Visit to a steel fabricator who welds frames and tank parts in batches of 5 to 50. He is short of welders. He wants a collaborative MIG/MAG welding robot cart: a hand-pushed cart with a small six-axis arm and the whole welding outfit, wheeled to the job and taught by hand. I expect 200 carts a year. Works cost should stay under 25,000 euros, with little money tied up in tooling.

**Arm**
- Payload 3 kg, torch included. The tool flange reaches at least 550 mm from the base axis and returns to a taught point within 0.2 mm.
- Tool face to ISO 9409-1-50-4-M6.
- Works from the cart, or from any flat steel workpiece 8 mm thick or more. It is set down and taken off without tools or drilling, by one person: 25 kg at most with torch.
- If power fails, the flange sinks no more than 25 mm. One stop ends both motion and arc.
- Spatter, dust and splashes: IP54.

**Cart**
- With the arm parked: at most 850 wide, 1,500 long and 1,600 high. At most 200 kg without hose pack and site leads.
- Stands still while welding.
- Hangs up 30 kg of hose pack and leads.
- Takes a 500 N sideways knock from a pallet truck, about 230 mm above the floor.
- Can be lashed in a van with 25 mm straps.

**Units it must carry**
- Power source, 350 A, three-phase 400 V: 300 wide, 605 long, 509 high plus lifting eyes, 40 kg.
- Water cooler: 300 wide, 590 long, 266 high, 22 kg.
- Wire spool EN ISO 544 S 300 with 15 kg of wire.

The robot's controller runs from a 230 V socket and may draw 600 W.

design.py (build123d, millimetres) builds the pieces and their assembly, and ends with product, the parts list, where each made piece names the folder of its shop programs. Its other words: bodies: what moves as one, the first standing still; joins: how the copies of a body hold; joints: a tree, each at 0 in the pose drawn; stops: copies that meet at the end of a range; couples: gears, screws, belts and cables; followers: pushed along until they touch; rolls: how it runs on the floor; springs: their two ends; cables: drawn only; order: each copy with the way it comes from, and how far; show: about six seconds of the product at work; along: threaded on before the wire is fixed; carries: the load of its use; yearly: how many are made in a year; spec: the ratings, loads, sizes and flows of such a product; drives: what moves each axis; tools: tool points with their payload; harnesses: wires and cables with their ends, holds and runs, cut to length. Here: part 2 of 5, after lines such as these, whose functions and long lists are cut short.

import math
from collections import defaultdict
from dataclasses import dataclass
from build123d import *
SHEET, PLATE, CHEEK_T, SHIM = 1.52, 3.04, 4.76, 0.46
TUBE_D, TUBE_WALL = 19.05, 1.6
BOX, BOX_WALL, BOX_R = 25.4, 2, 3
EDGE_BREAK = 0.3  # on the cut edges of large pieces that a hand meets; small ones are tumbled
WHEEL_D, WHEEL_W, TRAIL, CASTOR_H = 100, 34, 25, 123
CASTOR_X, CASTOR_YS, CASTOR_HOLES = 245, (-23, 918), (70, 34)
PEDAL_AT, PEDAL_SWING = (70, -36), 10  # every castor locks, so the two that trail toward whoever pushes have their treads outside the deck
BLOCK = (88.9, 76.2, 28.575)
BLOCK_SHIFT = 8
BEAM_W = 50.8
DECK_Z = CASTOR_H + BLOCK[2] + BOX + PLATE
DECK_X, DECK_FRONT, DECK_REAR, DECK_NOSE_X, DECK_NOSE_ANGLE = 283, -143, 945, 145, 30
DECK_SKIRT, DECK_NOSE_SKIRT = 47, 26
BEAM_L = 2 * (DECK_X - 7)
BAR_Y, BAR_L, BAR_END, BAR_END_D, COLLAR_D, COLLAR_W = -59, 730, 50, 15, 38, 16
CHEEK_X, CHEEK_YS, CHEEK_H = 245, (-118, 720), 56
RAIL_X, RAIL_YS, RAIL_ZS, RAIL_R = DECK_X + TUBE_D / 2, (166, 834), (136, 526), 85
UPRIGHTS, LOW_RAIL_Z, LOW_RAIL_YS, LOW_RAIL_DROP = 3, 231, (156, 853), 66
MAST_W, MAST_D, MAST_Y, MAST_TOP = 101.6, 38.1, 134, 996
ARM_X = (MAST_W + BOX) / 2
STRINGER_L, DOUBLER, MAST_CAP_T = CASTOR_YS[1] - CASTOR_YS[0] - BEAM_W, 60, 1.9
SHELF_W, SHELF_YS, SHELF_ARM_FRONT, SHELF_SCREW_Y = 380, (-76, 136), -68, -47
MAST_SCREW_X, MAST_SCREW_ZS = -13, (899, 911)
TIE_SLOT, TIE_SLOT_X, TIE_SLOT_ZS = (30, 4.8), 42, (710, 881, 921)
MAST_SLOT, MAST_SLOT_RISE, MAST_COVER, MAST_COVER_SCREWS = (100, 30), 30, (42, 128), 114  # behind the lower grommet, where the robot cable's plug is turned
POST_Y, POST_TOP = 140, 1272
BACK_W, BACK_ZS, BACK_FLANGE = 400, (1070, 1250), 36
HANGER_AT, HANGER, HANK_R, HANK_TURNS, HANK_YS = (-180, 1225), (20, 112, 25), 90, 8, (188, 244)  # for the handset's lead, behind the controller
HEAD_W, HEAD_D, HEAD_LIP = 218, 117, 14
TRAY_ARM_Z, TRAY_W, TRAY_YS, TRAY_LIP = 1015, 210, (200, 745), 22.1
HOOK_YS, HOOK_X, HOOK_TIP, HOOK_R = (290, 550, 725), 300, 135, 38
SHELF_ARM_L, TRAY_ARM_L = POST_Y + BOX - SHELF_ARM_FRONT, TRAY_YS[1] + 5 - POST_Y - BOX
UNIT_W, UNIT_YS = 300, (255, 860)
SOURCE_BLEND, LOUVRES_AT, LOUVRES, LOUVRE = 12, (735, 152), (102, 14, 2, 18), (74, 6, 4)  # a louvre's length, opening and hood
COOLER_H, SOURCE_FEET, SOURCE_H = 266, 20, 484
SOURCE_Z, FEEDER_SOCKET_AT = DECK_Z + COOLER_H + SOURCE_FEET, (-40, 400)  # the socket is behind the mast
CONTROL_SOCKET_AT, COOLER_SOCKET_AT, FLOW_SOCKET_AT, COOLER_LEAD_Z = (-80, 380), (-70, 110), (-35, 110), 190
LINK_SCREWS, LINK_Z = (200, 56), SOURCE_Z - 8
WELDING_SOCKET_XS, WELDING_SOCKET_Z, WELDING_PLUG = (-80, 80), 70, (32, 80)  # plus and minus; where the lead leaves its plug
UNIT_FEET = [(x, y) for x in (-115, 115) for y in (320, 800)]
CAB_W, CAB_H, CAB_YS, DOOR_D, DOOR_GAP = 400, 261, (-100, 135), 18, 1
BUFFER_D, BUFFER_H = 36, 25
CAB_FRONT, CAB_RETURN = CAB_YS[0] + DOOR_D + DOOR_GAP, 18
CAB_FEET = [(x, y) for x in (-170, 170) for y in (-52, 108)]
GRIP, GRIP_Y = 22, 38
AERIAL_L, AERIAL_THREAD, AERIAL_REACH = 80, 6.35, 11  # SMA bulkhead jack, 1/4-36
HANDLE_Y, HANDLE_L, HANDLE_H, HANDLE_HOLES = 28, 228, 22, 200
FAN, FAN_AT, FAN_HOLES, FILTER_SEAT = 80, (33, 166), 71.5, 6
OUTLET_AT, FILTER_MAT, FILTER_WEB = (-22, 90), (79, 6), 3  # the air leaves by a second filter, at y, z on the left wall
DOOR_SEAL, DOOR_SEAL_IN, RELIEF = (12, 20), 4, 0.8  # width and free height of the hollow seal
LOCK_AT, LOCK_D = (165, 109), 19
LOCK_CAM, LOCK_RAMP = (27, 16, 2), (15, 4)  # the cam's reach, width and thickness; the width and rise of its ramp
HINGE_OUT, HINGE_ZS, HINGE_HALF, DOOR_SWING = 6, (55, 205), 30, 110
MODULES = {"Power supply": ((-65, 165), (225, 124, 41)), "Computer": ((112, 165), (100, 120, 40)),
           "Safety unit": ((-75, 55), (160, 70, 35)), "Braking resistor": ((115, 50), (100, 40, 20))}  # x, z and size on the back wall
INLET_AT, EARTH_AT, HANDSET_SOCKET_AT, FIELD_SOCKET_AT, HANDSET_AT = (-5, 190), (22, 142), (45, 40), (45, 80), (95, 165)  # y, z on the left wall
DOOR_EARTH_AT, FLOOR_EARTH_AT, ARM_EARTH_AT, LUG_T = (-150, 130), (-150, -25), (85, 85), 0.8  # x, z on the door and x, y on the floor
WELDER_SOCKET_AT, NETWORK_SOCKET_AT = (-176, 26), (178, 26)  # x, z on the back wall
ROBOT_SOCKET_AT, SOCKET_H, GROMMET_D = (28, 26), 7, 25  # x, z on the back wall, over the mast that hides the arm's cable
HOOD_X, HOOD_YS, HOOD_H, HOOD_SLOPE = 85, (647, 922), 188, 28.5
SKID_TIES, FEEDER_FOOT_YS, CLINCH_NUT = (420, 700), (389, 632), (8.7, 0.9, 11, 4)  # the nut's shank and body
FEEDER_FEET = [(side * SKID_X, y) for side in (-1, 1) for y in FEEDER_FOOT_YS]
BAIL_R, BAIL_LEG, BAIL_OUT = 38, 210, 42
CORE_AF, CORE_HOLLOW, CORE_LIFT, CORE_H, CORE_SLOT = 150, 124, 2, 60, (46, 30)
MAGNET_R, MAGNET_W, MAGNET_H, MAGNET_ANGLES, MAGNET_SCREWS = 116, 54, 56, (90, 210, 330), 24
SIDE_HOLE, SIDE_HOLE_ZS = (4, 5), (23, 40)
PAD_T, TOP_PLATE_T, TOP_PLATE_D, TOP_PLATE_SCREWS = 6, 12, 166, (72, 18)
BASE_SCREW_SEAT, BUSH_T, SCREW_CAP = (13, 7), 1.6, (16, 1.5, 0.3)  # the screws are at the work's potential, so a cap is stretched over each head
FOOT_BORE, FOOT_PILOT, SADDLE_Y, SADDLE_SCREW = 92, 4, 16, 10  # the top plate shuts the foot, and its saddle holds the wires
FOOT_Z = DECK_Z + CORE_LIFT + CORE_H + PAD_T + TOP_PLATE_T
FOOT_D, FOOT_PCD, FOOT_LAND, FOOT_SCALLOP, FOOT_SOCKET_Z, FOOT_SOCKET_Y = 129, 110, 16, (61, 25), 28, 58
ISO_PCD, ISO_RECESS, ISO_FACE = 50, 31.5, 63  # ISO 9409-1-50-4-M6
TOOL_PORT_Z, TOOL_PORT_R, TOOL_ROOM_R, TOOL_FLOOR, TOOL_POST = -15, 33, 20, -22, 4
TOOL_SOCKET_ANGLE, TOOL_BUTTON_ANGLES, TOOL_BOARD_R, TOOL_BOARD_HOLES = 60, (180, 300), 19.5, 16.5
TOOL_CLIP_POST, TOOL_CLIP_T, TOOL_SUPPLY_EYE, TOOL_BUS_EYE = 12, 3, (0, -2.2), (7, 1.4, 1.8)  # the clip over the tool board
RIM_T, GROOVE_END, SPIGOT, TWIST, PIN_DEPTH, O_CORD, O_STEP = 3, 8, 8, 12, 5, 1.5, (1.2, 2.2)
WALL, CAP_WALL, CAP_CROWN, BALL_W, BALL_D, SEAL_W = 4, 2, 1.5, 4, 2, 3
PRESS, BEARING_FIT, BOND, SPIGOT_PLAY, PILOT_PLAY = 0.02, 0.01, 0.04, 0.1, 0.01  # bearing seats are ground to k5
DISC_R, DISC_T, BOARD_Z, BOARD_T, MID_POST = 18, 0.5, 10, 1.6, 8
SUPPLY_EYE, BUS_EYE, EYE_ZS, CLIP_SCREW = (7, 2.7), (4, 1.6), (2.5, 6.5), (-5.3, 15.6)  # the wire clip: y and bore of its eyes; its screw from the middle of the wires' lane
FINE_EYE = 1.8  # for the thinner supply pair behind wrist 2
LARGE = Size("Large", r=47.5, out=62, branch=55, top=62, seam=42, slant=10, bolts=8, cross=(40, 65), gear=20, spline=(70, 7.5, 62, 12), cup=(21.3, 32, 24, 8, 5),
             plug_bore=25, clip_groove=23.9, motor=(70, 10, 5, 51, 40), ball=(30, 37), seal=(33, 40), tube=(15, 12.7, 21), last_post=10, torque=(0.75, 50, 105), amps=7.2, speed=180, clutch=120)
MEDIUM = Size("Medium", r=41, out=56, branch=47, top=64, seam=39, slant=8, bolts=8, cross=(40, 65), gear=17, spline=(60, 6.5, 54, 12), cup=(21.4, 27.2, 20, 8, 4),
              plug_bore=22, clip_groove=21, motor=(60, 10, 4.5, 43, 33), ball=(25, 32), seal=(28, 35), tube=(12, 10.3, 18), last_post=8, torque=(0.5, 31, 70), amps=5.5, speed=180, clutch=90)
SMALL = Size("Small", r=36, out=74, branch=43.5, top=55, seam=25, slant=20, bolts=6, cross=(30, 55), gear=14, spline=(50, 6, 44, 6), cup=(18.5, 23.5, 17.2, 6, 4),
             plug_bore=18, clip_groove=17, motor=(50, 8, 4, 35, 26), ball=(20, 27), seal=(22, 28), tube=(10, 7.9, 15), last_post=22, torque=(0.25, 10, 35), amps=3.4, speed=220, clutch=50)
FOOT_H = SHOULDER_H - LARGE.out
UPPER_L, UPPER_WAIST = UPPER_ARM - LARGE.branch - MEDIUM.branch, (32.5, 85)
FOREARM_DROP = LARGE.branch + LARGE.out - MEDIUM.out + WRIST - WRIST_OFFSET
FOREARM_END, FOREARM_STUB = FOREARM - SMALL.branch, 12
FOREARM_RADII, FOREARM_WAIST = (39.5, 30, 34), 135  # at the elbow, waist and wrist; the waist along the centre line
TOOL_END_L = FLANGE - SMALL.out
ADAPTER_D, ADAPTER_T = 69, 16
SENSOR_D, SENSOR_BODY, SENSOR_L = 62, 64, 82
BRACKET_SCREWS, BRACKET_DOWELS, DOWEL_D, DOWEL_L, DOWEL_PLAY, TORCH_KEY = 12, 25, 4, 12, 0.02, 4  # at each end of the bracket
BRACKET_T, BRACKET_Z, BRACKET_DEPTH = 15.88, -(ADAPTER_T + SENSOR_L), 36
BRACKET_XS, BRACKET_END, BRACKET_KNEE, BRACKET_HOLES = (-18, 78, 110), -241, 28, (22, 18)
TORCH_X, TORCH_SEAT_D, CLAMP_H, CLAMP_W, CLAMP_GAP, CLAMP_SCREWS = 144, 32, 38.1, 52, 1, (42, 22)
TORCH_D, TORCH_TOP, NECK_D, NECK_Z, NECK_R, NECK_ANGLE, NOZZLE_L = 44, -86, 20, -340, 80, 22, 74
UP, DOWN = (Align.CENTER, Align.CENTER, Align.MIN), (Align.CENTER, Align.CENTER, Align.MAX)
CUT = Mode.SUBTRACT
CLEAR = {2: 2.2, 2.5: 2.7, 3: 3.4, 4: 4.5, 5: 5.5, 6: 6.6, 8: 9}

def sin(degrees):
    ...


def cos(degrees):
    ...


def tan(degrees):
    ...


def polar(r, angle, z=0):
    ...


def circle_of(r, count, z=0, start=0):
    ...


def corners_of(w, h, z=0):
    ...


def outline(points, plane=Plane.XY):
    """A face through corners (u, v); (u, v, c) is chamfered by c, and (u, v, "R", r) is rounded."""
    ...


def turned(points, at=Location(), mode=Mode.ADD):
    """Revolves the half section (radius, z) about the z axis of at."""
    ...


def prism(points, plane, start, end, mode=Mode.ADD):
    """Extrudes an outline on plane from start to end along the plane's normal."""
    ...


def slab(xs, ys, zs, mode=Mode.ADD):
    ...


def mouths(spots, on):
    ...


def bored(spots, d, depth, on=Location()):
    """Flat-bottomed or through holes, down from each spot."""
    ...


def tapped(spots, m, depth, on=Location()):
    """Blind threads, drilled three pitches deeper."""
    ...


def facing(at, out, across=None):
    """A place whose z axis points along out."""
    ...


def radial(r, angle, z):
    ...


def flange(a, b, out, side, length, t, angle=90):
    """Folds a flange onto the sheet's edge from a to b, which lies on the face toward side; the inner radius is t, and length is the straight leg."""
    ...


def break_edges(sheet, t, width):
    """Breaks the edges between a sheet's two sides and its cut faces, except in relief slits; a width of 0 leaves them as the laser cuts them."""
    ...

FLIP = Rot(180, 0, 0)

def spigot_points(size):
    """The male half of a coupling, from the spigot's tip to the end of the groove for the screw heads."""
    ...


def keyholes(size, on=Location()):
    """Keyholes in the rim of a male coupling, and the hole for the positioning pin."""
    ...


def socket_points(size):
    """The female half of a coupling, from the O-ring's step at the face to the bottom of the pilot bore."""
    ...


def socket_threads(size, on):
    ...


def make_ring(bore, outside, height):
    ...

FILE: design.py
# ================================================================ Links

def make_foot():
    r, bore, top = FOOT_D / 2, FOOT_BORE / 2, Pos(0, 0, FOOT_H)
    socket = [(p[0], p[1] + FOOT_H) for p in socket_points(LARGE)]
    screws = circle_of(FOOT_PCD / 2, 4, FOOT_H, 45)
    with BuildPart() as foot:
        turned([(r, 0, 0.5), (r, 20, "R", 50), (LARGE.r - 1, 74, "R", 60), (LARGE.r - 1, FOOT_H, 0.3), *socket[:-1], (LARGE.pilot_r, 72), (bore, 48),
                (bore, O_STEP[1]), (bore + O_STEP[0], O_STEP[1]), (bore + O_STEP[0], 0, 0.3)])
        socket_threads(LARGE, top)
        bored(screws, CLEAR[6], FOOT_H)
        bored(screws, 12, FOOT_H - FOOT_LAND)
        bored(circle_of(FOOT_SCALLOP[0], 4, FOOT_H, 45), 14.3, FOOT_H - FOOT_SCALLOP[1])  # takes the feather edge off each seat
        bored([radial(r + 1, 90, FOOT_SOCKET_Z)], 24, r + 1 - FOOT_SOCKET_Y)
        bored([radial(r, 90, FOOT_SOCKET_Z)], 16, 25)
    return foot.part


def make_upper_arm():
    far = [(p[0], UPPER_L - p[1], *p[2:]) for p in reversed(spigot_points(MEDIUM))]
    with BuildPart() as arm:
        turned([(LARGE.pilot_r - 3, -SPIGOT, 0.5), *spigot_points(LARGE), (LARGE.r - 1.5, GROOVE_END), (LARGE.r - 1.5, GROOVE_END + 2), (*UPPER_WAIST, "R", 280),
                (MEDIUM.r - 1, UPPER_L - GROOVE_END - 2), (MEDIUM.r - 1, UPPER_L - GROOVE_END), *far, (MEDIUM.pilot_r - 3, UPPER_L + SPIGOT, 0.5),
                (MEDIUM.pilot_r - 3, 115), (30, 105), (30, 70), (LARGE.pilot_r - 3, 50)])
        keyholes(LARGE)
        keyholes(MEDIUM, Pos(0, 0, UPPER_L) * FLIP)
    return arm.part


FOREARM_WRIST = facing((FOREARM_END, 0, -FOREARM_DROP), (-1, 0, 0), (0, 0, -1))


def forearm_body(wall=0):
    """The forearm between its two collars: a quarter bend and a straight run, slimmest at its waist. With a wall, the room inside it."""
    bend = FOREARM_DROP - FOREARM_STUB
    arc = bend * math.pi / 2
    length = arc + FOREARM_END - FOREARM_STUB - bend
    (elbow, waist, wrist), rings = FOREARM_RADII, []
    for k in range(25):
        s = length * k / 24
        a = min(90, 90 * s / arc)
        share = (FOREARM_WAIST - s) / FOREARM_WAIST if s < FOREARM_WAIST else (s - FOREARM_WAIST) / (length - FOREARM_WAIST)
        end, mouth = (elbow, MEDIUM.pilot_r + 3) if s < FOREARM_WAIST else (wrist, SMALL.pilot_r)
        r = waist + (end - waist) * share ** 2 - (wall + (end - wall - mouth) * share ** 6 if wall else 0)
        rings.append(Wire.make_circle(r, Plane((bend * (1 - cos(a)) + max(0, s - arc), 0, -FOREARM_STUB - bend * sin(a)), (cos(a), 0, sin(a)), (sin(a), 0, -cos(a)))))
    return Solid.make_loft(rings)


def make_forearm():
    """Leaves the elbow along -z and bends toward the wrist along x."""
    collar = FOREARM_STUB + 1
    with BuildPart() as arm:
        add(forearm_body())
        add(forearm_body(WALL), mode=CUT)
        turned([(MEDIUM.r - 1, -FOREARM_STUB - 1), (MEDIUM.r - 1, 0), *socket_points(MEDIUM), (MEDIUM.pilot_r - 2, -SPIGOT - 0.5), (MEDIUM.pilot_r - 2, -FOREARM_STUB - 1)])
        turned([(SMALL.pilot_r - 4, -SPIGOT), *spigot_points(SMALL), (SMALL.r - 1.5, GROOVE_END), (SMALL.r - 1.5, collar), (SMALL.pilot_r - 4, collar)], FOREARM_WRIST)
        socket_threads(MEDIUM, Location())
        keyholes(SMALL, FOREARM_WRIST)
    return arm.part


def make_tool_end():
    """Ends in the ISO 9409-1-50-4-M6 flange; holds the tool board, its socket and two buttons."""
    r, face = SMALL.r - 1, -TOOL_END_L
    with BuildPart() as end:
        turned([(r, 0, 0.3), *socket_points(SMALL), (TOOL_ROOM_R, -SPIGOT - 0.5), (TOOL_ROOM_R, TOOL_FLOOR), (0, TOOL_FLOOR), (0, face + 4), (ISO_RECESS / 2, face + 4),
                (ISO_RECESS / 2, face, 0.5), (ISO_FACE / 2, face, 0.5), (ISO_FACE / 2, face + 5), (r, face + 5, 1)])
        socket_threads(SMALL, Location())
        tapped(circle_of(ISO_PCD / 2, 4, -face, 45), 6, 8, FLIP)
        bored([(ISO_PCD / 2, 0, -face)], 6, 7, FLIP)
        tapped([(0, y * TOOL_BOARD_HOLES, TOOL_FLOOR) for y in (-1, 1)], 2, 2.6)
        for angle in (TOOL_SOCKET_ANGLE, *TOOL_BUTTON_ANGLES):
            bored([radial(r + 1, angle, TOOL_PORT_Z)], 12, r + 1 - TOOL_PORT_R)
            bored([radial(r, angle, TOOL_PORT_Z)], 8, r - TOOL_ROOM_R + 1)
    return end.part


def make_tool_board():
    with BuildPart() as board:
        Cylinder(TOOL_BOARD_R, BOARD_T, align=UP)
        with Locations(*[(0, y * TOOL_BOARD_HOLES) for y in (-1, 1)]):
            Hole(CLEAR[2] / 2)
    return board.part


def make_tool_clip():
    """Bridges the tool board and turns with it. Supply and bus snap into its eyes, which keep the wrist's twist off the terminals."""
    (supply_x, supply_y), (bus_x, bus_y, bus_z), end = TOOL_SUPPLY_EYE, TOOL_BUS_EYE, TOOL_BOARD_HOLES
    side = [(bus_x + 1.5, 4.5), (2, end + 1), (-1.5, end - 1), (bus_x - 1.5, 3.5)]
    with BuildPart() as clip:
        prism(side + [(x, -y) for x, y in reversed(side)], Plane.XY, 0, TOOL_CLIP_T)
        prism([(supply_x - 2.2, supply_y - 2.2, "R", 1), (bus_x, supply_y - 2.2), (bus_x, supply_y + 2.2), (supply_x - 2.2, supply_y + 2.2, "R", 1)], Plane.XY, 0, TOOL_CLIP_T)
        with Locations((0, -end), (0, end)):
            Cylinder(2.6, TOOL_CLIP_T, align=UP)
            Hole(1.2)
        bored([(supply_x, supply_y, TOOL_CLIP_T)], FINE_EYE, TOOL_CLIP_T)
        slab((supply_x - 3, supply_x), (supply_y - 0.2 * FINE_EYE, supply_y + 0.2 * FINE_EYE), (0, TOOL_CLIP_T), CUT)
        bored([facing((bus_x + 2, bus_y, bus_z), (1, 0, 0))], BUS_EYE[1], 4)
        slab((bus_x - 2, bus_x + 2), (bus_y - 0.2 * BUS_EYE[1], bus_y + 0.2 * BUS_EYE[1]), (bus_z, TOOL_CLIP_T), CUT)
    return clip.part


# ================================================================ Torch

def make_adapter():
    with BuildPart() as adapter:
        turned([(10, 3, 0.5), (ISO_RECESS / 2 - 0.02, 3, 0.5), (ISO_RECESS / 2 - 0.02, 0), (ADAPTER_D / 2, 0, 0.5), (ADAPTER_D / 2, -ADAPTER_T, 0.5), (10, -ADAPTER_T, 0.5)])
        bored(circle_of(ISO_PCD / 2, 4, ADAPTER_T, 45), CLEAR[6], ADAPTER_T, FLIP)
        bored(circle_of(ISO_PCD / 2, 4, ADAPTER_T, 45), 11, 6.5, FLIP)
        bored(circle_of(ISO_PCD / 2, 4, 0, 22.5), 4, ADAPTER_T)
        bored([(ISO_PCD / 2, 0, 0)], 6.03, ADAPTER_T)
    return adapter.part


SENSOR_GLAND = radial(SENSOR_D / 2 - 2, 20, -56)


def make_shock_sensor():
    r = SENSOR_D / 2
    with BuildPart() as sensor:
        turned([(0, 3), (9.97, 3, 0.5), (9.97, 0), (r, 0, 1), (r, -SENSOR_BODY, "R", 4), (21, -SENSOR_BODY), (21, -69, "R", 2), (17, -72), (20, -75, "R", 2), (16, -78), (16, -SENSOR_L), (0, -SENSOR_L)])
        slab((r - 6, r + 1), (-14, 14), (-48, -6))
        with Locations(SENSOR_GLAND):
            Cylinder(6, 10, align=UP)
        bored(circle_of(ISO_PCD / 2, 4, SENSOR_BODY, -22.5), CLEAR[4], SENSOR_BODY, FLIP)
        bored(circle_of(ISO_PCD / 2, 4, SENSOR_BODY, -22.5), 7.5, 14, FLIP)
        bored([(x * BRACKET_SCREWS / 2, 0, SENSOR_L) for x in (-1, 1)], 6, 14, FLIP)
        bored([(x * BRACKET_DOWELS / 2, 0, SENSOR_L) for x in (-1, 1)], DOWEL_D, DOWEL_L / 2, FLIP)
        bored([(ISO_PCD / 2, 0, 0)], 6, DOWEL_L / 2)
        bored([radial(r + 1, 0, z) for z in (-14, -40)], 4, 10)
    return sensor.part


def make_teach_pad():
    """Key pad on the side of the sensor; z points away from the sensor."""
    with BuildPart() as pad:
        Box(46, 32, 28, align=UP)
        fillet(pad.edges().filter_by(Axis.Z), 3)
        with Locations((-10, 0, 10)):
            Cylinder(4, 35, rotation=(90, 0, 0))
        with Locations((11, 0, 12)):
            Cylinder(2.5, 34, rotation=(90, 0, 0))
        bored([(x, 0, 28) for x in (-13, 13)], CLEAR[4], 28)
        bored([(x, 0, 28) for x in (-13, 13)], 8, 6)
    return pad.part


def under_sensor(pitch, depth=0):
    """Two places on the bracket's top, or so deep below it; z points down."""
    return [facing((side * pitch / 2, 0, BRACKET_Z - depth), (0, 0, -1)) for side in (-1, 1)]


def behind_saddle(pitch, depth=0):
    """Two places on the bracket's front, or so deep behind it; z points away from the torch."""
    return [facing((BRACKET_XS[2] - depth, 0, BRACKET_END + CLAMP_H / 2 + side * pitch / 2), (-1, 0, 0)) for side in (-1, 1)]


def make_torch_bracket():
    back, inner, front = BRACKET_XS
    low = BRACKET_Z - BRACKET_DEPTH
    screws = under_sensor(BRACKET_SCREWS, BRACKET_DEPTH) + behind_saddle(BRACKET_SCREWS, front - inner)
    with BuildPart() as bracket:
        prism([(back, BRACKET_Z, "R", 2), (front - BRACKET_KNEE, BRACKET_Z, "R", 6), (front, BRACKET_Z - BRACKET_KNEE, "R", 6), (front, BRACKET_END), (inner, BRACKET_END, "R", 2),
               (inner, low - BRACKET_KNEE - 4, "R", 12), (inner - BRACKET_KNEE - 4, low, "R", 12), (back, low, "R", 2)], Plane.XZ, -BRACKET_T / 2, BRACKET_T / 2)
        bored(screws, CLEAR[6], BRACKET_DEPTH)
        bored(screws, 11, 7)
        bored(under_sensor(BRACKET_DOWELS, 7) + behind_saddle(BRACKET_DOWELS, 7), DOWEL_D + DOWEL_PLAY, 7)
        bored([facing((BRACKET_HOLES[0], BRACKET_T / 2, low + (BRACKET_DEPTH + side * BRACKET_HOLES[1]) / 2), (0, 1, 0)) for side in (-1, 1)], CLEAR[5], BRACKET_T)
    return bracket.part


def clamp_screw_spots(x):
    return [facing((x, y, z + CLAMP_H / 2), (1, 0, 0)) for y, z, _ in corners_of(*CLAMP_SCREWS)]


def make_clamp_saddle():
    """The torch's axis is z. The upper dowel hole also holds the pin that clocks the torch."""
    back, w, face, tool = BRACKET_XS[2] - TORCH_X, CLAMP_W / 2, -CLAMP_GAP / 2, Pos(-TORCH_X, 0, -BRACKET_END)
    with BuildPart() as saddle:
        prism([(face, -w), (face, w), (-16, w, "R", 6), (back, BRACKET_T / 2 + 1), (back, -BRACKET_T / 2 - 1), (-16, -w, "R", 6)], Plane.XY, 0, CLAMP_H)
        Hole(TORCH_SEAT_D / 2)
        tapped(clamp_screw_spots(face), 4, 9.5)
        tapped(mouths(behind_saddle(BRACKET_SCREWS), tool), 6, 12)
        bored(behind_saddle(BRACKET_DOWELS), DOWEL_D, -back, tool)
    return saddle.part


def make_clamp_cap():
    w, face = CLAMP_W / 2, CLAMP_GAP / 2
    with BuildPart() as cap:
        prism([(face, -w), (12, -w, "R", 4), (22, -10, "R", 12), (22, 10, "R", 12), (12, w, "R", 4), (face, w)], Plane.XY, 0, CLAMP_H)
        Hole(TORCH_SEAT_D / 2)
        bored(clamp_screw_spots(22), CLEAR[4], 22)
        bored(clamp_screw_spots(22), 7.5, 14)
    return cap.part


NECK_END = Pos(-NECK_R, 0, NECK_Z) * Rot(0, NECK_ANGLE, 0) * Pos(NECK_R, 0, 0)


def make_torch_body():
    seat = BRACKET_END + CLAMP_H
    with BuildPart() as body:
        turned([(0, TORCH_TOP - 20), (12, TORCH_TOP - 20), (12, TORCH_TOP), (TORCH_D / 2 - 2, TORCH_TOP, "R", 3), (TORCH_D / 2, TORCH_TOP - 25), (TORCH_D / 2, seat, 1), (TORCH_SEAT_D / 2, seat),
                (TORCH_SEAT_D / 2, BRACKET_END), (NECK_D / 2, BRACKET_END), (NECK_D / 2, seat), (0, seat)])
        with Locations(radial(TORCH_D / 2 - 2, 0, seat + 22)):
            Cylinder(3.5, 12, align=UP)
        bored([radial(TORCH_SEAT_D / 2, 180, BRACKET_END + (CLAMP_H + BRACKET_DOWELS) / 2)], DOWEL_D + DOWEL_PLAY, TORCH_KEY + 0.5)
    return body.part


def make_torch_neck():
    with BuildPart() as neck:
        with Locations((0, 0, NECK_Z)):
            Cylinder(NECK_D / 2, BRACKET_END + CLAMP_H - NECK_Z, align=UP)
        revolve(neck.faces().sort_by(Axis.Z)[0], Axis((-NECK_R, 0, NECK_Z), (0, 1, 0)), NECK_ANGLE)
        turned([(0, 0), (11.5, 0), (11.5, -12), (9, -12), (9, -30), (5, -36), (4, -NOZZLE_L + 4), (2, -NOZZLE_L), (0, -NOZZLE_L)], NECK_END)
    return neck.part


def make_nozzle():
    with BuildPart() as nozzle:
        turned([(9, -12), (11.5, -12), (11.5, -55), (9, -NOZZLE_L - 2), (7.5, -NOZZLE_L - 2), (9, -55)])
    return nozzle.part


# ================================================================ Magnetic base

def top_plate_spots(z):
    along, aside = TOP_PLATE_SCREWS
    return [Rot(0, 0, angle) * Pos(along, side * aside, z) for angle in MAGNET_ANGLES for side in (-1, 1)]


def flank_spots():
    """The middle of each slanted flank of the block's lugs."""
    root, tip = Vector(CORE_AF / 2, CORE_AF / 2 * tan(30), CORE_H / 2), Vector(MAGNET_R - MAGNET_W / 2, MAGNET_W / 2, CORE_H / 2)
    at, along = (root + tip) / 2, tip - root
    return [Rot(0, 0, angle) * facing((at.X, side * at.Y, at.Z), (-along.Y, side * along.X, 0)) for angle in MAGNET_ANGLES for side in (-1, 1)]


def make_magnet_block():
    """A hollow hexagon with three lugs for the magnets; the slot opposite each lug lets a key reach its screws."""
    flat, lug, half = CORE_AF / 2, MAGNET_R - MAGNET_W / 2, MAGNET_W / 2
    points = [(*(Rot(0, 0, angle) * Pos(x, y, 0)).position,)[:2] + ("R", 4) for angle in MAGNET_ANGLES
              for x, y in ((flat, -flat * tan(30)), (lug, -half), (lug, half), (flat, flat * tan(30)))]
    with BuildPart() as block:
        prism(points, Plane.XY, 0, CORE_H)
        prism([(*polar(CORE_HOLLOW / 2 / cos(30), 60 * k)[:2], "R", 16) for k in range(6)], Plane.XY, 0, CORE_H, CUT)
        for angle in MAGNET_ANGLES:
            with BuildSketch(Plane(radial(flat, angle + 180, CORE_H / 2))):
                SlotOverall(*CORE_SLOT, rotation=90)
            extrude(amount=-20, mode=CUT)
            bored([(0, side * MAGNET_SCREWS / 2, 0) for side in (-1, 1)], CLEAR[6], 35, radial(lug, angle, CORE_H / 2))
        tapped(top_plate_spots(CORE_H), 6, 14)
        bored(flank_spots(), *SIDE_HOLE)
    return block.part


def make_insulating_pad():
    with BuildPart() as pad:
        Cylinder(TOP_PLATE_D / 2 - 2, PAD_T, align=UP)
        bored(top_plate_spots(PAD_T), CLEAR[6], PAD_T)
    return pad.part


def make_top_plate():
    """Its pilot centres the foot and shuts it with an O-ring."""
    r, top = TOP_PLATE_D / 2, TOP_PLATE_T + FOOT_PILOT
    pilot = (FOOT_BORE - SPIGOT_PLAY) / 2
    with BuildPart() as plate:
        turned([(0, 0), (r, 0), (r, TOP_PLATE_T), (pilot, TOP_PLATE_T), (pilot, top, 0.6), (0, top)])
        bored(top_plate_spots(TOP_PLATE_T), 7.5, TOP_PLATE_T)
        bored(top_plate_spots(TOP_PLATE_T), *BASE_SCREW_SEAT)
        bored(circle_of(FOOT_PCD / 2, 4, TOP_PLATE_T, 45), 6, TOP_PLATE_T)
        tapped([(SADDLE_SCREW, SADDLE_Y, top)], 3, 6)
    return plate.part


def make_screw_cap():
    """Fills the ring between an M6 head and its seat, and laps over the plate; the head stands on z = 0."""
    (across, height, _), seat, rim, brim = HEADS["ISO4762"][6], BASE_SCREW_SEAT[0] / 2, BASE_SCREW_SEAT[1] - BUSH_T, SCREW_CAP[0] / 2
    bore, top = (across - SCREW_CAP[2]) / 2, height + SCREW_CAP[1]
    with BuildPart() as cap:
        turned([(0, height), (bore, height), (bore, 0), (seat, 0, 0.4), (seat, rim), (brim, rim), (brim, top, "R", 1.5), (0, top)])
    return cap.part


def make_tie_saddle():
    """The wires cross it along y."""
    with BuildPart() as saddle:
        prism([(-5, -4), (SADDLE_SCREW + 4.5, -4, "R", 3), (SADDLE_SCREW + 4.5, 4, "R", 3), (-5, 4)], Plane.XY, 0, 1.5)
        Box(10, 8, 4.5, align=UP)
        slab((-6, 6), (-2, 2), (1.5, 3.2), CUT)
        bored([(SADDLE_SCREW, 0, 1.5)], CLEAR[3], 1.5)
    return saddle.part


def make_magnet():
    """Switchable magnet; x points away from the base."""
    half = MAGNET_W / 2
    with BuildPart() as magnet:
        prism([(-half, -half, "R", 3), (half, -half, "R", 14), (half, half, "R", 14), (-half, half, "R", 3)], Plane.XY, 0, MAGNET_H - 10)
        bored([(0, 0, MAGNET_H)], 18.1, 40)
        bored([facing((6 - half, side * half, z), (0, side, 0)) for side in (-1, 1) for z in SIDE_HOLE_ZS], *SIDE_HOLE)
        bored([facing((-half, side * MAGNET_SCREWS / 2, CORE_LIFT + CORE_H / 2), (-1, 0, 0)) for side in (-1, 1)], 6, 14)
    return magnet.part


def make_magnet_cover():
    half = MAGNET_W / 2
    with BuildPart() as cover:
        prism([(-half, -half, "R", 3), (half, -half, "R", 14), (half, half, "R", 14), (-half, half, "R", 3)], Plane.XY, MAGNET_H - 10, MAGNET_H)
        Hole(9.05)
    return cover.part


def make_magnet_handle():
    with BuildPart() as handle:
        prism([(-8, -30, "R", 6), (8, -30, "R", 6), (8, 30, "R", 6), (-8, 30, "R", 6)], Plane.XY, MAGNET_H + 14, MAGNET_H + 30)
        fillet(handle.edges().group_by(Axis.Z)[-1], 4)
        with Locations((0, 0, MAGNET_H - 40)):
            Cylinder(9, 54, align=UP)
    return handle.part


# ================================================================ Trolley

def make_box_tube(length, w=BOX, h=BOX):
    """Along z from 0."""
    with BuildPart() as tube:
        with BuildSketch():
            RectangleRounded(w, h, BOX_R)
            RectangleRounded(w - 2 * BOX_WALL, h - 2 * BOX_WALL, BOX_R - BOX_WALL, mode=CUT)
        extrude(amount=length)
    return tube.part


def make_round_plug():
    with BuildPart() as plug:
        turned([(0, 2), (TUBE_D / 2, 2, "R", 1.5), (TUBE_D / 2, 0), (TUBE_D / 2 - TUBE_WALL + PRESS, 0), (TUBE_D / 2 - TUBE_WALL + PRESS, -10, 1), (0, -10)])
    return plug.part


def make_square_plug():
    inside = BOX - 2 * BOX_WALL + 2 * PRESS
    with BuildPart() as plug:
        with BuildSketch():
            RectangleRounded(BOX, BOX, BOX_R)
        extrude(amount=2)
        with BuildSketch():
            RectangleRounded(inside, inside, 2)
            Rectangle(inside - 4, inside - 4, mode=CUT)
        extrude(amount=-10)
    return plug.part


def make_deck(edge_break=EDGE_BREAK):
    """Its top is z = 0; the edges are folded down."""
    x, front, rear, relief = DECK_X - 2 * PLATE, DECK_FRONT + 2 * PLATE, DECK_REAR - 2 * PLATE, 4
    shoulder = front + (x - DECK_NOSE_X) * tan(DECK_NOSE_ANGLE)
    points = [(-DECK_NOSE_X, front), (DECK_NOSE_X, front), (x, shoulder), (x, rear), (-x, rear), (-x, shoulder)]
    skirts = [DECK_NOSE_SKIRT, DECK_NOSE_SKIRT, DECK_SKIRT, DECK_NOSE_SKIRT, DECK_SKIRT, DECK_NOSE_SKIRT]
    with BuildPart() as deck:
        prism(points, Plane.XY, -PLATE, 0)
        bored([(*p, 0) for p in points], 2 * relief, PLATE)
        for a, b, skirt in zip(points, points[1:] + points[:1], skirts):
            a, b = Vector(*a, -PLATE), Vector(*b, -PLATE)
            along = (b - a).normalized()
            flange(a + along * relief, b - along * relief, (along.Y, -along.X, 0), (0, 0, -1), skirt - 2 * PLATE, PLATE)
        slab((-300, 300), (DECK_FRONT, CASTOR_YS[0] + 34), (-60, -DECK_NOSE_SKIRT), CUT)  # room for the castor blocks
        slab((-300, 300), (CASTOR_YS[1] - 50, DECK_REAR + 1), (-60, -DECK_NOSE_SKIRT), CUT)
        bored([(*p, 0) for p in UNIT_FEET], CLEAR[8], PLATE)
        break_edges(deck, PLATE, edge_break)
    return deck.part


def make_cross_beam():
    return make_box_tube(BEAM_L, BEAM_W)


def make_stringer():
    """Carries the mast and the welding units from cross beam to cross beam."""
    return make_box_tube(STRINGER_L, BEAM_W)


def make_doubler():
    """Thickens the deck to 7.8 under a magnet, which needs 6.4 for its grip."""
    with BuildPart() as doubler:
        with BuildSketch():
            RectangleRounded(DOUBLER, DOUBLER, 8)
        extrude(amount=CHEEK_T)
    return doubler.part


def make_castor_block():
    with BuildPart() as block:
        Box(*BLOCK, align=UP)
        bored([(x, y + BLOCK_SHIFT, BLOCK[2]) for x, y, _ in corners_of(*CASTOR_HOLES)], 8, BLOCK[2])
    return block.part


def make_cross_bar():
    half, r, end = BAR_L / 2, TUBE_D / 2, BAR_END_D / 2
    with BuildPart() as bar:
        turned([(0, -half), (end, -half, 1), (end, BAR_END - half), (r, BAR_END - half, EDGE_BREAK), (r, half - BAR_END, EDGE_BREAK), (end, half - BAR_END), (end, half, 1), (0, half)])
    return bar.part


def make_bar_collar():
    bore = TUBE_D / 2 + 0.1
    with BuildPart() as collar:
        turned([(bore, 0, 0.5), (COLLAR_D / 2, 0, 1), (COLLAR_D / 2, COLLAR_W, 1), (bore, COLLAR_W, 0.5)])
    return collar.part


def make_cheek(edge_break=EDGE_BREAK):
    """Rim plate along the deck, with a slot for a lashing strap; x runs toward the rear."""
    length = CHEEK_YS[1] - CHEEK_YS[0]
    with BuildPart() as cheek:
        prism([(0, 0), (length, 0), (length, 8, "R", 6), (length - 90, CHEEK_H, "R", 30), (24, CHEEK_H, "R", 10), (0, 18, "R", 10)], Plane.XY, 0, CHEEK_T)
        with BuildSketch():
            with Locations((84, 30)):
                SlotOverall(26, 20, rotation=90)
        extrude(amount=CHEEK_T, mode=CUT)
        break_edges(cheek, CHEEK_T, edge_break)
    return cheek.part


def make_bent_tube(points, radius):
    with BuildPart() as tube:
        with BuildLine() as path:
            FilletPolyline(*points, radius=radius)
        with BuildSketch(Plane(Vector(points[0]), z_dir=Vector(points[1]) - Vector(points[0]))):
            Circle(TUBE_D / 2)
            Circle(TUBE_D / 2 - TUBE_WALL, mode=CUT)
        sweep(path=path.line)
    return tube.part


def u_path(width, height):
    return [(-width / 2, 0, 0), (-width / 2, height, 0), (width / 2, height, 0), (width / 2, 0, 0)]


HOOP_PATH = u_path(RAIL_YS[1] - RAIL_YS[0], RAIL_ZS[1] - RAIL_ZS[0])
HOOK_PATH = [(-ARM_X - BOX / 2, 0, 0), (HOOK_X, 0, 0), (HOOK_X, HOOK_TIP, 0)]
BAIL_PATH = u_path(2 * (HOOD_X - SHEET) - TUBE_D, BAIL_LEG)
LOW_RAIL_PATH = [(LOW_RAIL_YS[0], 0, 0), (LOW_RAIL_YS[1], 0, 0), (LOW_RAIL_YS[1], -LOW_RAIL_DROP, 0)]


def make_hoop_rail():
    return make_bent_tube(HOOP_PATH, RAIL_R)


def make_cable_hook():
    return make_bent_tube(HOOK_PATH, HOOK_R)


def make_upright():
    """Notched at the top to sit under the hoop."""
    height = RAIL_ZS[1] - RAIL_ZS[0]
    with BuildPart() as upright:
        Cylinder(TUBE_D / 2, height - 4, align=UP)
        Hole(TUBE_D / 2 - TUBE_WALL)
        bored([facing((0, TUBE_D, height), (0, 1, 0))], TUBE_D, 2 * TUBE_D)
    return upright.part


def make_low_rail():
    return make_bent_tube(LOW_RAIL_PATH, HOOK_R)


MAST_HOLE = facing((0, -MAST_D / 2, FOOT_Z + FOOT_SOCKET_Z - DECK_Z), (0, -1, 0))
MAST_SCREWS = [facing((MAST_SCREW_X, -MAST_D / 2, z - DECK_Z), (0, -1, 0)) for z in MAST_SCREW_ZS]
TIE_SLOTS = [facing((TIE_SLOT_X, -MAST_D / 2, z - DECK_Z), (0, -1, 0), (1, 0, 0)) for z in TIE_SLOT_ZS]
MAST_HATCH = facing((0, MAST_D / 2, MAST_HOLE.position.Z + MAST_SLOT_RISE), (0, 1, 0), (1, 0, 0))
MAST_COVER_HOLES = [(0, side * MAST_COVER_SCREWS / 2, 0) for side in (-1, 1)]

SHELF_ARM_HOLE = facing((0, -BOX / 2, SHELF_SCREW_Y - SHELF_ARM_FRONT), (0, -1, 0))


def make_mast():
    with BuildPart() as mast:
        add(make_box_tube(MAST_TOP - DECK_Z, MAST_W, MAST_D))
        bored([MAST_HOLE], GROMMET_D, BOX_WALL)
        bored(MAST_SCREWS, 3, BOX_WALL)
        for spots, slot in (([MAST_HATCH], MAST_SLOT), (TIE_SLOTS, TIE_SLOT)):
            with BuildSketch(*map(Plane, spots)):
                SlotOverall(*slot, rotation=90)
            extrude(amount=-BOX_WALL, mode=CUT)
        bored(MAST_COVER_HOLES, 3, BOX_WALL, MAST_HATCH)
    return mast.part


def make_mast_cover():
    """Shuts the slot by which the robot cable's straight plug comes out of the mast, to be pushed square through the grommet."""
    with BuildPart() as cover:
        with BuildSketch():
            RectangleRounded(*MAST_COVER, 6)
        extrude(amount=SHEET)
        bored(MAST_COVER_HOLES, CLEAR[3], SHEET, Pos(0, 0, SHEET))
    return cover.part


def make_mast_cap():
    with BuildPart() as cap:
        with BuildSketch():
            RectangleRounded(MAST_W - 2 * BOX_WALL, MAST_D - 2 * BOX_WALL, 2)
            with Locations((ROBOT_SOCKET_AT[0], 0)):
                Circle(GROMMET_D / 2, mode=CUT)
        extrude(amount=MAST_CAP_T)
    return cap.part


def make_grommet():
    """Its bore passes the robot cable's plug."""
    r = GROMMET_D / 2
    with BuildPart() as grommet:
        turned([(r - 3, 2, "R", 1), (r + 3, 2, "R", 1), (r + 3, 0), (r, 0), (r, -BOX_WALL), (r + 1.5, -BOX_WALL), (r - 1, -BOX_WALL - 2), (r - 3, -BOX_WALL - 2, "R", 1)])
    return grommet.part


def make_shelf_arm():
    with BuildPart() as arm:
        add(make_box_tube(SHELF_ARM_L))
        bored([SHELF_ARM_HOLE], 3, BOX_WALL)
    return arm.part


def make_post():
    return make_box_tube(POST_TOP - MAST_TOP)


def make_tray_arm():
    return make_box_tube(TRAY_ARM_L)


def make_shelf(edge_break=EDGE_BREAK):
    with BuildPart() as shelf:
        with BuildSketch():
            with Locations((0, sum(SHELF_YS) / 2)):
                RectangleRounded(SHELF_W, SHELF_YS[1] - SHELF_YS[0], 8)
        extrude(amount=PLATE)
        bored([(*p, PLATE) for p in CAB_FEET], CLEAR[6], PLATE)
        bored([(side * ARM_X, SHELF_SCREW_Y, PLATE) for side in (-1, 1)], CLEAR[3], PLATE)
        break_edges(shelf, PLATE, edge_break)
    return shelf.part


def make_back_panel(edge_break=EDGE_BREAK):
    x, height = BACK_W / 2 - 2 * SHEET, BACK_ZS[1] - BACK_ZS[0]
    with BuildPart() as panel:
        slab((-x, x), (-SHEET, 0), (0, height))
        for side in (-1, 1):
            flange((side * x, 0, 0), (side * x, 0, height), (side, 0, 0), (0, 1, 0), BACK_FLANGE - 2 * SHEET, SHEET)
        break_edges(panel, SHEET, edge_break)
    return panel.part


def make_lead_hanger():
    """The top of its arm is z = 0; the lip at the end stands above it."""
    half, end = HANGER[0] / 2, HANGER[1] - PLATE
    with BuildPart() as hanger:
        slab((-half, half), (0, end), (-PLATE, 0))
        flange((-half, end, 0), (half, end, 0), (0, 1, 0), (0, 0, 1), HANGER[2] - PLATE, PLATE)
    return hanger.part


def make_head_plate():
    x, y = HEAD_W / 2, HEAD_D - 2 * PLATE
    with BuildPart() as head:
        prism([(-x, 0, "R", 5), (x, 0, "R", 5), (x, y), (-x, y)], Plane.XY, 0, PLATE)
        flange((-x, y, PLATE), (x, y, PLATE), (0, 1, 0), (0, 0, 1), HEAD_LIP - PLATE, PLATE)
    return head.part


def make_feeder_tray(edge_break=EDGE_BREAK):
    x, front, rear = TRAY_W / 2, TRAY_YS[0] + 2 * PLATE, TRAY_YS[1] - 2 * PLATE
    with BuildPart() as tray:
        slab((-x, x), (front, rear), (-PLATE, 0))
        for y, way in ((front, -1), (rear, 1)):
            flange((-x, y, -PLATE), (x, y, -PLATE), (0, way, 0), (0, 0, -1), TRAY_LIP - 2 * PLATE, PLATE)
        bored([(*p, 0) for p in FEEDER_FEET], CLINCH_NUT[0], PLATE)
        break_edges(tray, PLATE, edge_break)
    return tray.part


# ---- Castor; the top of its plate is z = 0

def make_castor_plate():
    with BuildPart() as plate:
        with BuildSketch():
            RectangleRounded(88, 54, 6)
        extrude(amount=-3)
        turned([(0, -3), (24, -3), (24, -10.9, "R", 3), (6, -10.9), (6, -14.1), (9, -14.1), (9, -16), (0, -16)])
        bored(corners_of(*CASTOR_HOLES), CLEAR[8], 3)
    return plate.part


def make_castor_fork():
    axle, half = WHEEL_D / 2 - CASTOR_H, WHEEL_W / 2 + 1
    with BuildPart() as fork:
        turned([(6.05, -11), (25, -11), (25, -14), (6.05, -14)])
        for x in (-half - 3, half):
            prism([(-13, -14), (13, -14), (13, -22), (TRAIL + 11, -34, "R", 10), (TRAIL + 11, axle - 11, "R", 9), (TRAIL - 7, axle - 11, "R", 9)], Plane.YZ, x, x + 3)
        with Locations((0, TRAIL, axle)):
            Cylinder(5, 2 * half + 12, rotation=(0, 90, 0))
    return fork.part


def make_locking_fork():
    """With two ears and a pin for the pedal."""
    half, (y, z) = WHEEL_W / 2 + 1, PEDAL_AT
    with BuildPart() as fork:
        add(make_castor_fork())
        for x in (-half - 3, half):
            prism([(TRAIL, z + 5), (y + 5, z + 5, "R", 4), (y + 5, z - 5, "R", 4), (TRAIL, z - 10)], Plane.YZ, x, x + 3)
        with Locations((0, y, z)):
            Cylinder(2.5, 2 * half, rotation=(0, 90, 0))
    return fork.part


def make_castor_pedal():
    """Its pivot is the x axis. Trodden past centre it presses its shoe on the tyre; its pawl in the swivel is left out"""
    half = WHEEL_W / 2 + 0.9
    with BuildPart() as pedal:
        prism([(-5, 5, "R", 4), (22, 5, "R", 1), (22, 2, "R", 1), (6, 2, "R", 2), (9.9, -22), (6.9, -22), (2, -5), (-5, -5, "R", 4)], Plane.YZ, -half, half)
        Cylinder(2.55, 2 * half, rotation=(0, 90, 0), mode=CUT)
    return pedal.part


def make_castor_wheel():
    r, half = WHEEL_D / 2, WHEEL_W / 2
    side = [(5.05, half + 0.9), (13, half + 0.9), (15, half - 5), (r - 19, half - 5), (r - 16, half), (r, half, "R", 13)]
    with BuildPart() as wheel:
        turned(side + [(p[0], -p[1], *p[2:]) for p in reversed(side)])
    return wheel.part


def make_buffer():
    """Rubber foot with an M6 thread in each end."""
    with BuildPart() as buffer:
        turned([(0, 9), (3, 9), (3, 0), (BUFFER_D / 2 - 2, 0, 1), (BUFFER_D / 2, BUFFER_H, 1), (3, BUFFER_H), (3, BUFFER_H - 12), (0, BUFFER_H - 12)])
    return buffer.part


def make_feeder_foot():
    """Rubber foot round a steel sleeve, for a through bolt."""
    with BuildPart() as foot:
        turned([(CLEAR[6] / 2, 0), (BUFFER_D / 2, 0, 1), (BUFFER_D / 2 - 2, BUFFER_H, 1), (CLEAR[6] / 2, BUFFER_H)])
    return foot.part


# ================================================================ Cooler and power source, bought complete

def screw_heads(spots):
    with Locations(*spots):
        Cone(5.5, 3.5, 3, align=UP)


def link_spots(row, base=0):
    """The lower (-1) or upper (1) screws of the link plate, seen from a unit that stands at the height base."""
    return [facing((side * LINK_SCREWS[0] / 2, UNIT_YS[1], LINK_Z + row * LINK_SCREWS[1] / 2 - base), (0, 1, 0)) for side in (-1, 1)]


def make_link_plate():
    """Keeps the power source in its seats on the cooler."""
    with BuildPart() as plate:
        with BuildSketch():
            RectangleRounded(LINK_SCREWS[0] + 24, LINK_SCREWS[1] + 24, 8)
        extrude(amount=PLATE)
        bored(corners_of(*LINK_SCREWS, PLATE), 7, PLATE)
    return plate.part


def make_cooler():
    x, front, rear = UNIT_W / 2, UNIT_YS[0] + 15, UNIT_YS[1]
    with BuildPart() as cooler:
        prism([(-x, front, "R", 10), (x, front, "R", 10), (x, rear, "R", 10), (-x, rear, "R", 10)], Plane.XY, 0, COOLER_H)
        for side in (-1, 1):
            wall = Plane((side * x, 0, 0), (0, 1, 0), (1, 0, 0))
            with BuildSketch(wall):
                with Locations(*[(318 + 30 * column + 15 * (row % 2), 56 + 10.5 * row) for row in range(17) for column in range(8 - row % 2)]):
                    Rectangle(25, 6)
            extrude(amount=-side * 12, mode=CUT)
            slab((side * (x - 1), side * x), (front + 10, rear - 10), (COOLER_H - 22, COOLER_H - 20.5), CUT)
            screw_heads([facing((side * x, y, z), (side, 0, 0)) for y in (front + 18, 615, rear - 18) for z in (14, COOLER_H - 10)])
        screw_heads([facing((side * at, front, z), (0, -1, 0)) for side in (-1, 1) for at, z in ((132, 14), (132, 34), (132, 236), (68, 236), (76, 254))])
        bored([(*p, COOLER_H) for p in UNIT_FEET], 41, 5)
        bored([(p[0], -p[1], 0) for p in UNIT_FEET], 8, 18, FLIP)
        bored(link_spots(-1, DECK_Z), 6, 12)
        with Locations(*[facing((at, rear, 70), (0, 1, 0)) for at in (-40, 40)]):  # water couplings
            Cylinder(9, 14, align=UP)
    return cooler.part


def make_power_source():
    x, (front, rear) = UNIT_W / 2, UNIT_YS
    with BuildPart() as source:
        prism([(front, 0, "R", 8), (rear, 0, "R", 8), (rear, 280, "R", 80), (rear - 72, SOURCE_H, "R", 15), (front + 20, SOURCE_H, "R", 15), (front, 440)], Plane.YZ, -x, x)
        for side in (-1, 1):
            prism([(side * (x - 40), SOURCE_H + 1), (side * (x + 1), SOURCE_H + 1), (side * (x + 1), SOURCE_H - 45), (side * x, SOURCE_H - 45), (side * x, SOURCE_H - 32, "R", SOURCE_BLEND),
                   (side * (x - 26), SOURCE_H, "R", SOURCE_BLEND), (side * (x - 40), SOURCE_H)], Plane.XZ, -rear, -front, CUT)
            prism([(side * (x - 80), front - 1), (side * (x + 1), front - 1), (side * (x + 1), front + 40), (side * x, front + 40), (side * x, front + 20, "R", SOURCE_BLEND),
                   (side * (x - 50), front, "R", 3 * SOURCE_BLEND), (side * (x - 80), front)], Plane.XY, 0, SOURCE_H, CUT)
            wall, (length, opening, hood) = Plane((side * x, *LOUVRES_AT), (0, side, 0), (side, 0, 0)), LOUVRE
            with BuildSketch(wall):
                with GridLocations(*LOUVRES):
                    Rectangle(length, opening)
            extrude(amount=-10, mode=CUT)
            with Locations(wall):
                with GridLocations(*LOUVRES):
                    add(Solid.extrude(outline([(opening / 2, 0), (1.5 * opening, 0), (0, hood), (0, hood - 1.5)], Plane.YZ.offset(-length / 2)), (length, 0, 0)))
            prism([(rear - 20, 0), (rear - 18, 0), (rear - 18, 285), (rear - 76, SOURCE_H - 36), (rear - 78, SOURCE_H - 36), (rear - 20, 285)], Plane.YZ, side * (x - 1), side * x, CUT)  # the rear panel's seam
            slab((side * (x - 1), side * x), (front + 44, front + 46), (0, SOURCE_H), CUT)
            slab((side * (x - 1), side * x), (front + 46, rear), (SOURCE_H - 56, SOURCE_H - 54), CUT)
            screw_heads([facing((side * 132, front + 13, 340), (side * 20, -50, 0))])
        with BuildSketch(Plane.XZ.offset(-front)):
            with Locations((0, 238)):
                with GridLocations(1, 14, 1, 11):
                    Rectangle(156, 8)
            with Locations((76, 400)):
                Rectangle(44, 56)
        extrude(amount=-16, mode=CUT)
        with Locations(*[facing((at, front, z), (0, -1, 0)) for at, z in (FEEDER_SOCKET_AT, CONTROL_SOCKET_AT, COOLER_SOCKET_AT, FLOW_SOCKET_AT)]):
            Cylinder(8, SOCKET_H, align=UP)
        slab((70, 82), (front + 2, front + 16), (384, 416))  # mains switch
        slab((2, 42), (front - 12, front), (335, 436))  # cover of the mains terminals
        bored([facing((14, front, 452), (0, -1, 0))], 12, 16)
        with Locations(*UNIT_FEET):
            Cylinder(20, SOURCE_FEET + 5, align=DOWN)
        with Locations(*[(side * 100, 715, SOURCE_H + 12) for side in (-1, 1)]):
            Torus(14, 4, rotation=(0, 90, 0))
        bored([facing((at, rear, WELDING_SOCKET_Z), (0, 1, 0)) for at in WELDING_SOCKET_XS], 13, 25)  # EN 60974-12 sockets
        bored(link_spots(1, SOURCE_Z), 6, 12)
    return source.part


def make_welding_plug():
    """Angled twist-lock plug; its lead leaves along x."""
    out, up = WELDING_PLUG
    with BuildPart() as plug:
        turned([(0, -24), (6.5, -24, 1), (6.5, 0), (17, 0, 2), (17, out + 17, "R", 10), (0, out + 17)])
        turned([(0, 0), (14, 0), (10, up), (0, up)], facing((0, 0, out), (1, 0, 0)))
    return plug.part


# ================================================================ Controller; z = 0 is the underside of its case

LEFT_WALL = Plane((-CAB_W / 2, 0, 0), (0, -1, 0), (-1, 0, 0)).location
FAN_PLACE = facing((CAB_W / 2, *FAN_AT), (1, 0, 0), (0, 1, 0))
ROBOT_SOCKET, WELDER_SOCKET, NETWORK_SOCKET = (facing((x, CAB_YS[1], z), (0, 1, 0), (1, 0, 0)) for x, z in (ROBOT_SOCKET_AT, WELDER_SOCKET_AT, NETWORK_SOCKET_AT))
AERIAL_SEAT = facing((-GRIP / 2, 0, -GRIP / 2), (0, 1, 0), (1, 0, 0))  # on its corner grip
DOOR_EARTH = facing((DOOR_EARTH_AT[0], CAB_YS[0] + SHEET, DOOR_EARTH_AT[1]), (0, 1, 0), (1, 0, 0))


def on_left_wall(at):
    return LEFT_WALL * Pos(-at[0], at[1], 0)


def module_place(name):
    x, z = MODULES[name][0]
    return facing((x, CAB_YS[1] - SHEET, z), (0, -1, 0), (1, 0, 0))


def module_screws(name):
    return [(side * (MODULES[name][1][0] / 2 - 20), 0, 0) for side in (-1, 1)]


def make_cabinet_shell(edge_break=EDGE_BREAK):
    """Back and sides, with a return along each front edge."""
    x, back, bend = CAB_W / 2, CAB_YS[1], 2 * SHEET
    with BuildPart() as shell:
        slab((bend - x, x - bend), (back - SHEET, back), (0, CAB_H))
        for side in (-1, 1):
            flange((side * (x - bend), back - SHEET, 0), (side * (x - bend), back - SHEET, CAB_H), (side, 0, 0), (0, -1, 0), back - CAB_FRONT - 2 * bend, SHEET)
            flange((side * (x - SHEET), CAB_FRONT + bend, 0), (side * (x - SHEET), CAB_FRONT + bend, CAB_H), (0, -1, 0), (-side, 0, 0), CAB_RETURN - bend, SHEET)
            slab((side * (x - GRIP), side * x), (GRIP_Y, back), (CAB_H - GRIP, CAB_H), CUT)
        for vent in (FAN_PLACE, on_left_wall(OUTLET_AT)):
            with BuildSketch(Plane(vent)):
                Circle(FAN / 2 - 2)
                for angle in (0, 90):  # the cross carries the filter's mat
                    Rectangle(FAN, FILTER_WEB, rotation=angle, mode=CUT)
            extrude(amount=-SHEET, mode=CUT)
            bored(corners_of(FAN_HOLES, FAN_HOLES), CLEAR[4], SHEET, vent)
        with Locations(on_left_wall(INLET_AT)):
            Box(28.4, 48.4, SHEET, align=DOWN, mode=CUT)
        bored([(side * 20, 0, 0) for side in (-1, 1)], CLEAR[4], SHEET, on_left_wall(INLET_AT))
        bored([ROBOT_SOCKET, WELDER_SOCKET, NETWORK_SOCKET, on_left_wall(HANDSET_SOCKET_AT), on_left_wall(FIELD_SOCKET_AT)], 16.3, SHEET)
        for name in MODULES:
            bored(module_screws(name), CLEAR[4], SHEET, module_place(name))
        break_edges(shell, SHEET, edge_break)
    return shell.part


def cabinet_lid(inward):
    """Floor or roof, with a return that butts against those of the sides: together they frame the doorway for its seal."""
    x, front, back = CAB_W / 2 - SHEET, CAB_FRONT + SHEET, CAB_YS[1] - SHEET
    half, fold, face = CAB_W / 2 - CAB_RETURN, front + SHEET, SHEET * (inward > 0)
    prism([(-x, front, "R", 2), (x, front, "R", 2), (x, back, "R", 2), (-x, back, "R", 2)], Plane.XY, 0, SHEET)
    slab((-half - RELIEF, half + RELIEF), (front, fold), (0, SHEET), CUT)  # the corner seam fills the relief
    flange((-half, fold, face), (half, fold, face), (0, -1, 0), (0, 0, inward), CAB_RETURN - 2 * SHEET, SHEET)


def make_cabinet_floor(edge_break=EDGE_BREAK):
    with BuildPart() as floor:
        cabinet_lid(1)
        bored([(*p, SHEET) for p in CAB_FEET], CLEAR[6], SHEET)
        break_edges(floor, SHEET, edge_break)
    return floor.part


def make_cabinet_roof(edge_break=EDGE_BREAK):
    with BuildPart() as roof:
        cabinet_lid(-1)
        for side in (-1, 1):
            slab((side * (CAB_W / 2 - GRIP), side * CAB_W / 2), (GRIP_Y, CAB_YS[1]), (0, SHEET), CUT)
        bored([(side * HANDLE_HOLES / 2, HANDLE_Y, SHEET) for side in (-1, 1)], CLEAR[6], SHEET)
        break_edges(roof, SHEET, edge_break)
    return roof.part


def make_corner_grip():
    """Lines the recess in a rear top corner; the case's corner runs along y through the origin, and a lip lies behind the sheet."""
    deep, length = -GRIP - 2, CAB_YS[1] - SHEET - GRIP_Y
    with BuildPart() as grip:
        prism([(-SHEET, -SHEET, 3), (deep - 8, -SHEET), (deep - 8, -SHEET - 2), (deep, -SHEET - 2), (deep, deep), (-SHEET - 2, deep), (-SHEET - 2, deep - 8), (-SHEET, deep - 8)], Plane.XZ, 2 - length, 2)
        slab((-GRIP, 0), (0, length), (-GRIP, 0), CUT)
        bored([AERIAL_SEAT], AERIAL_THREAD + 0.35, 2)
    return grip.part


def make_aerial():
    r = AERIAL_THREAD / 2
    with BuildPart() as aerial:
        turned([(0, -AERIAL_REACH), (r, -AERIAL_REACH, 0.4), (r, 0), (5, 0), (5, 18, 1), (4, 20), (3.5, AERIAL_L, "R", 3), (0, AERIAL_L)])
    return aerial.part


def make_door(edge_break=EDGE_BREAK):
    """Its face is y = 0."""
    x, bend = CAB_W / 2 - 2 * SHEET, 2 * SHEET
    points = [(-x, bend), (x, bend), (x, CAB_H - bend), (-x, CAB_H - bend)]
    with BuildPart() as door:
        prism(points, Plane.XZ, -SHEET, 0)
        bored([(*p, 0) for p in points], 2 * RELIEF, SHEET, Plane.XZ.location)
        for a, b in zip(points, points[1:] + points[:1]):
            a, b = Vector(a[0], SHEET, a[1]), Vector(b[0], SHEET, b[1])
            along = (b - a).normalized()
            flange(a + along * RELIEF, b - along * RELIEF, (along.Z, 0, -along.X), (0, 1, 0), DOOR_D - bend, SHEET)
        bored([facing((LOCK_AT[0], 0, LOCK_AT[1]), (0, -1, 0))], LOCK_D + 0.3, SHEET)
        break_edges(door, SHEET, edge_break)
    return door.part


def make_door_seal():
    """An endless frame of hollow profile, at its free height; drawn solid"""
    w, h, (wide, high) = CAB_W - 2 * DOOR_SEAL_IN, CAB_H - 2 * DOOR_SEAL_IN, DOOR_SEAL
    with BuildPart() as seal:
        with BuildSketch():
            RectangleRounded(w, h, wide + 2)
            RectangleRounded(w - 2 * wide, h - 2 * wide, 2, mode=CUT)
        extrude(amount=high)
        fillet(seal.edges().group_by(Axis.Z)[-1], wide / 2 - 1)
    return seal.part


def hinge_stop(start, arc, mode):
    revolve(Rot(0, 0, start) * outline([(3, 0), (5, 0), (5, 4), (3, 4)], Plane.XZ), Axis.Z, arc, mode=mode)


def make_hinge_leaf():
    """Its pin passes through the knuckle and takes a retaining washer, so the door cannot be lifted off."""
    low, high, tip = HINGE_HALF + 0.1, HINGE_HALF + 0.84, HINGE_HALF + 3
    with BuildPart() as leaf:
        turned([(0, -HINGE_HALF), (5, -HINGE_HALF, "R", 3), (5, 0), (2.5, 0), (2.5, low), (2, low), (2, high), (2.5, high), (2.5, tip, 0.8), (0, tip)])
        slab((0, HINGE_OUT), (1.5, 5), (-26, -1))
        hinge_stop(180, 60, Mode.ADD)
    return leaf.part


def make_hinge_knuckle():
    with BuildPart() as knuckle:
        turned([(2.55, 0), (5, 0), (5, HINGE_HALF, 0.5), (2.55, HINGE_HALF)])
        slab((1, HINGE_OUT), (-12, -3.5), (5, 26))
        hinge_stop(178, 62 + DOOR_SWING, CUT)
    return knuckle.part


def make_hinge_clip():
    with BuildPart() as clip:
        add(make_ring(4, 9, 0.7))
        slab((0, 5), (-1.67, 1.67), (0, 0.7), CUT)
    return clip.part


LOCK_L = DOOR_D + DOOR_GAP + SHEET


def make_lock_body():
    with BuildPart() as body:
        turned([(6.05, 3), (11.5, 3, 1.5), (11.5, 0), (LOCK_D / 2, 0), (LOCK_D / 2, 0.1 - LOCK_L), (6.05, 0.1 - LOCK_L)])
    return body.part


def make_lock_cam():
    """The leading half is bent back into a ramp, which draws the door onto its seal."""
    (reach, wide, t), (run, rise) = LOCK_CAM, LOCK_RAMP
    half, face = wide / 2, -LOCK_L
    with BuildPart() as cam:
        prism([(-half, -half, "R", 7), (half, -half), (half, 0), (reach, 0), (reach, half, "R", 3), (-half, half, "R", 7)], Plane.XY, face - t, face)
        prism([(0, face), (-run, face - rise), (-run, face - rise - t), (0, face - t)], Plane.YZ, half, reach)
        with Locations((0, 0, 3)):
            Cylinder(6, LOCK_L + 3, align=DOWN)
            Box(1.5, 7, 8, align=DOWN, mode=CUT)
    return cam.part


def make_carry_handle():
    half = HANDLE_L / 2
    with BuildPart() as handle:
        side = [(half - 75, HANDLE_H - 7, "R", 100), (half - 34, 6), (half - 34, 0), (half, 0), (half, 13, "R", 4), (half - 40, 14, "R", 40), (half - 75, HANDLE_H, "R", 120)]
        prism(side + [(-p[0], *p[1:]) for p in reversed(side)], Plane.XZ, -13, 13)
        bored([(x * HANDLE_HOLES / 2, 0, 0) for x in (-1, 1)], 6, 11, FLIP)
    return handle.part


def make_fan_filter():
    with BuildPart() as cover:
        with BuildSketch():
            RectangleRounded(FAN + 4, FAN + 4, 7)
        extrude(amount=8)
        bored([FLIP], *FILTER_MAT)
        with BuildSketch(Plane.XY.offset(8)):
            with GridLocations(1, 5, 1, 12):
                Rectangle(58, 2.4)
        extrude(amount=-2, mode=CUT)
        bored(corners_of(FAN_HOLES, FAN_HOLES, 8), CLEAR[4], 8)
        bored(corners_of(FAN_HOLES, FAN_HOLES, 8), 8.2, 8 - FILTER_SEAT)
    return cover.part


def make_filter_mat():
    with BuildPart() as mat:
        Cylinder(FILTER_MAT[0] / 2, FILTER_MAT[1], align=UP)
    return mat.part
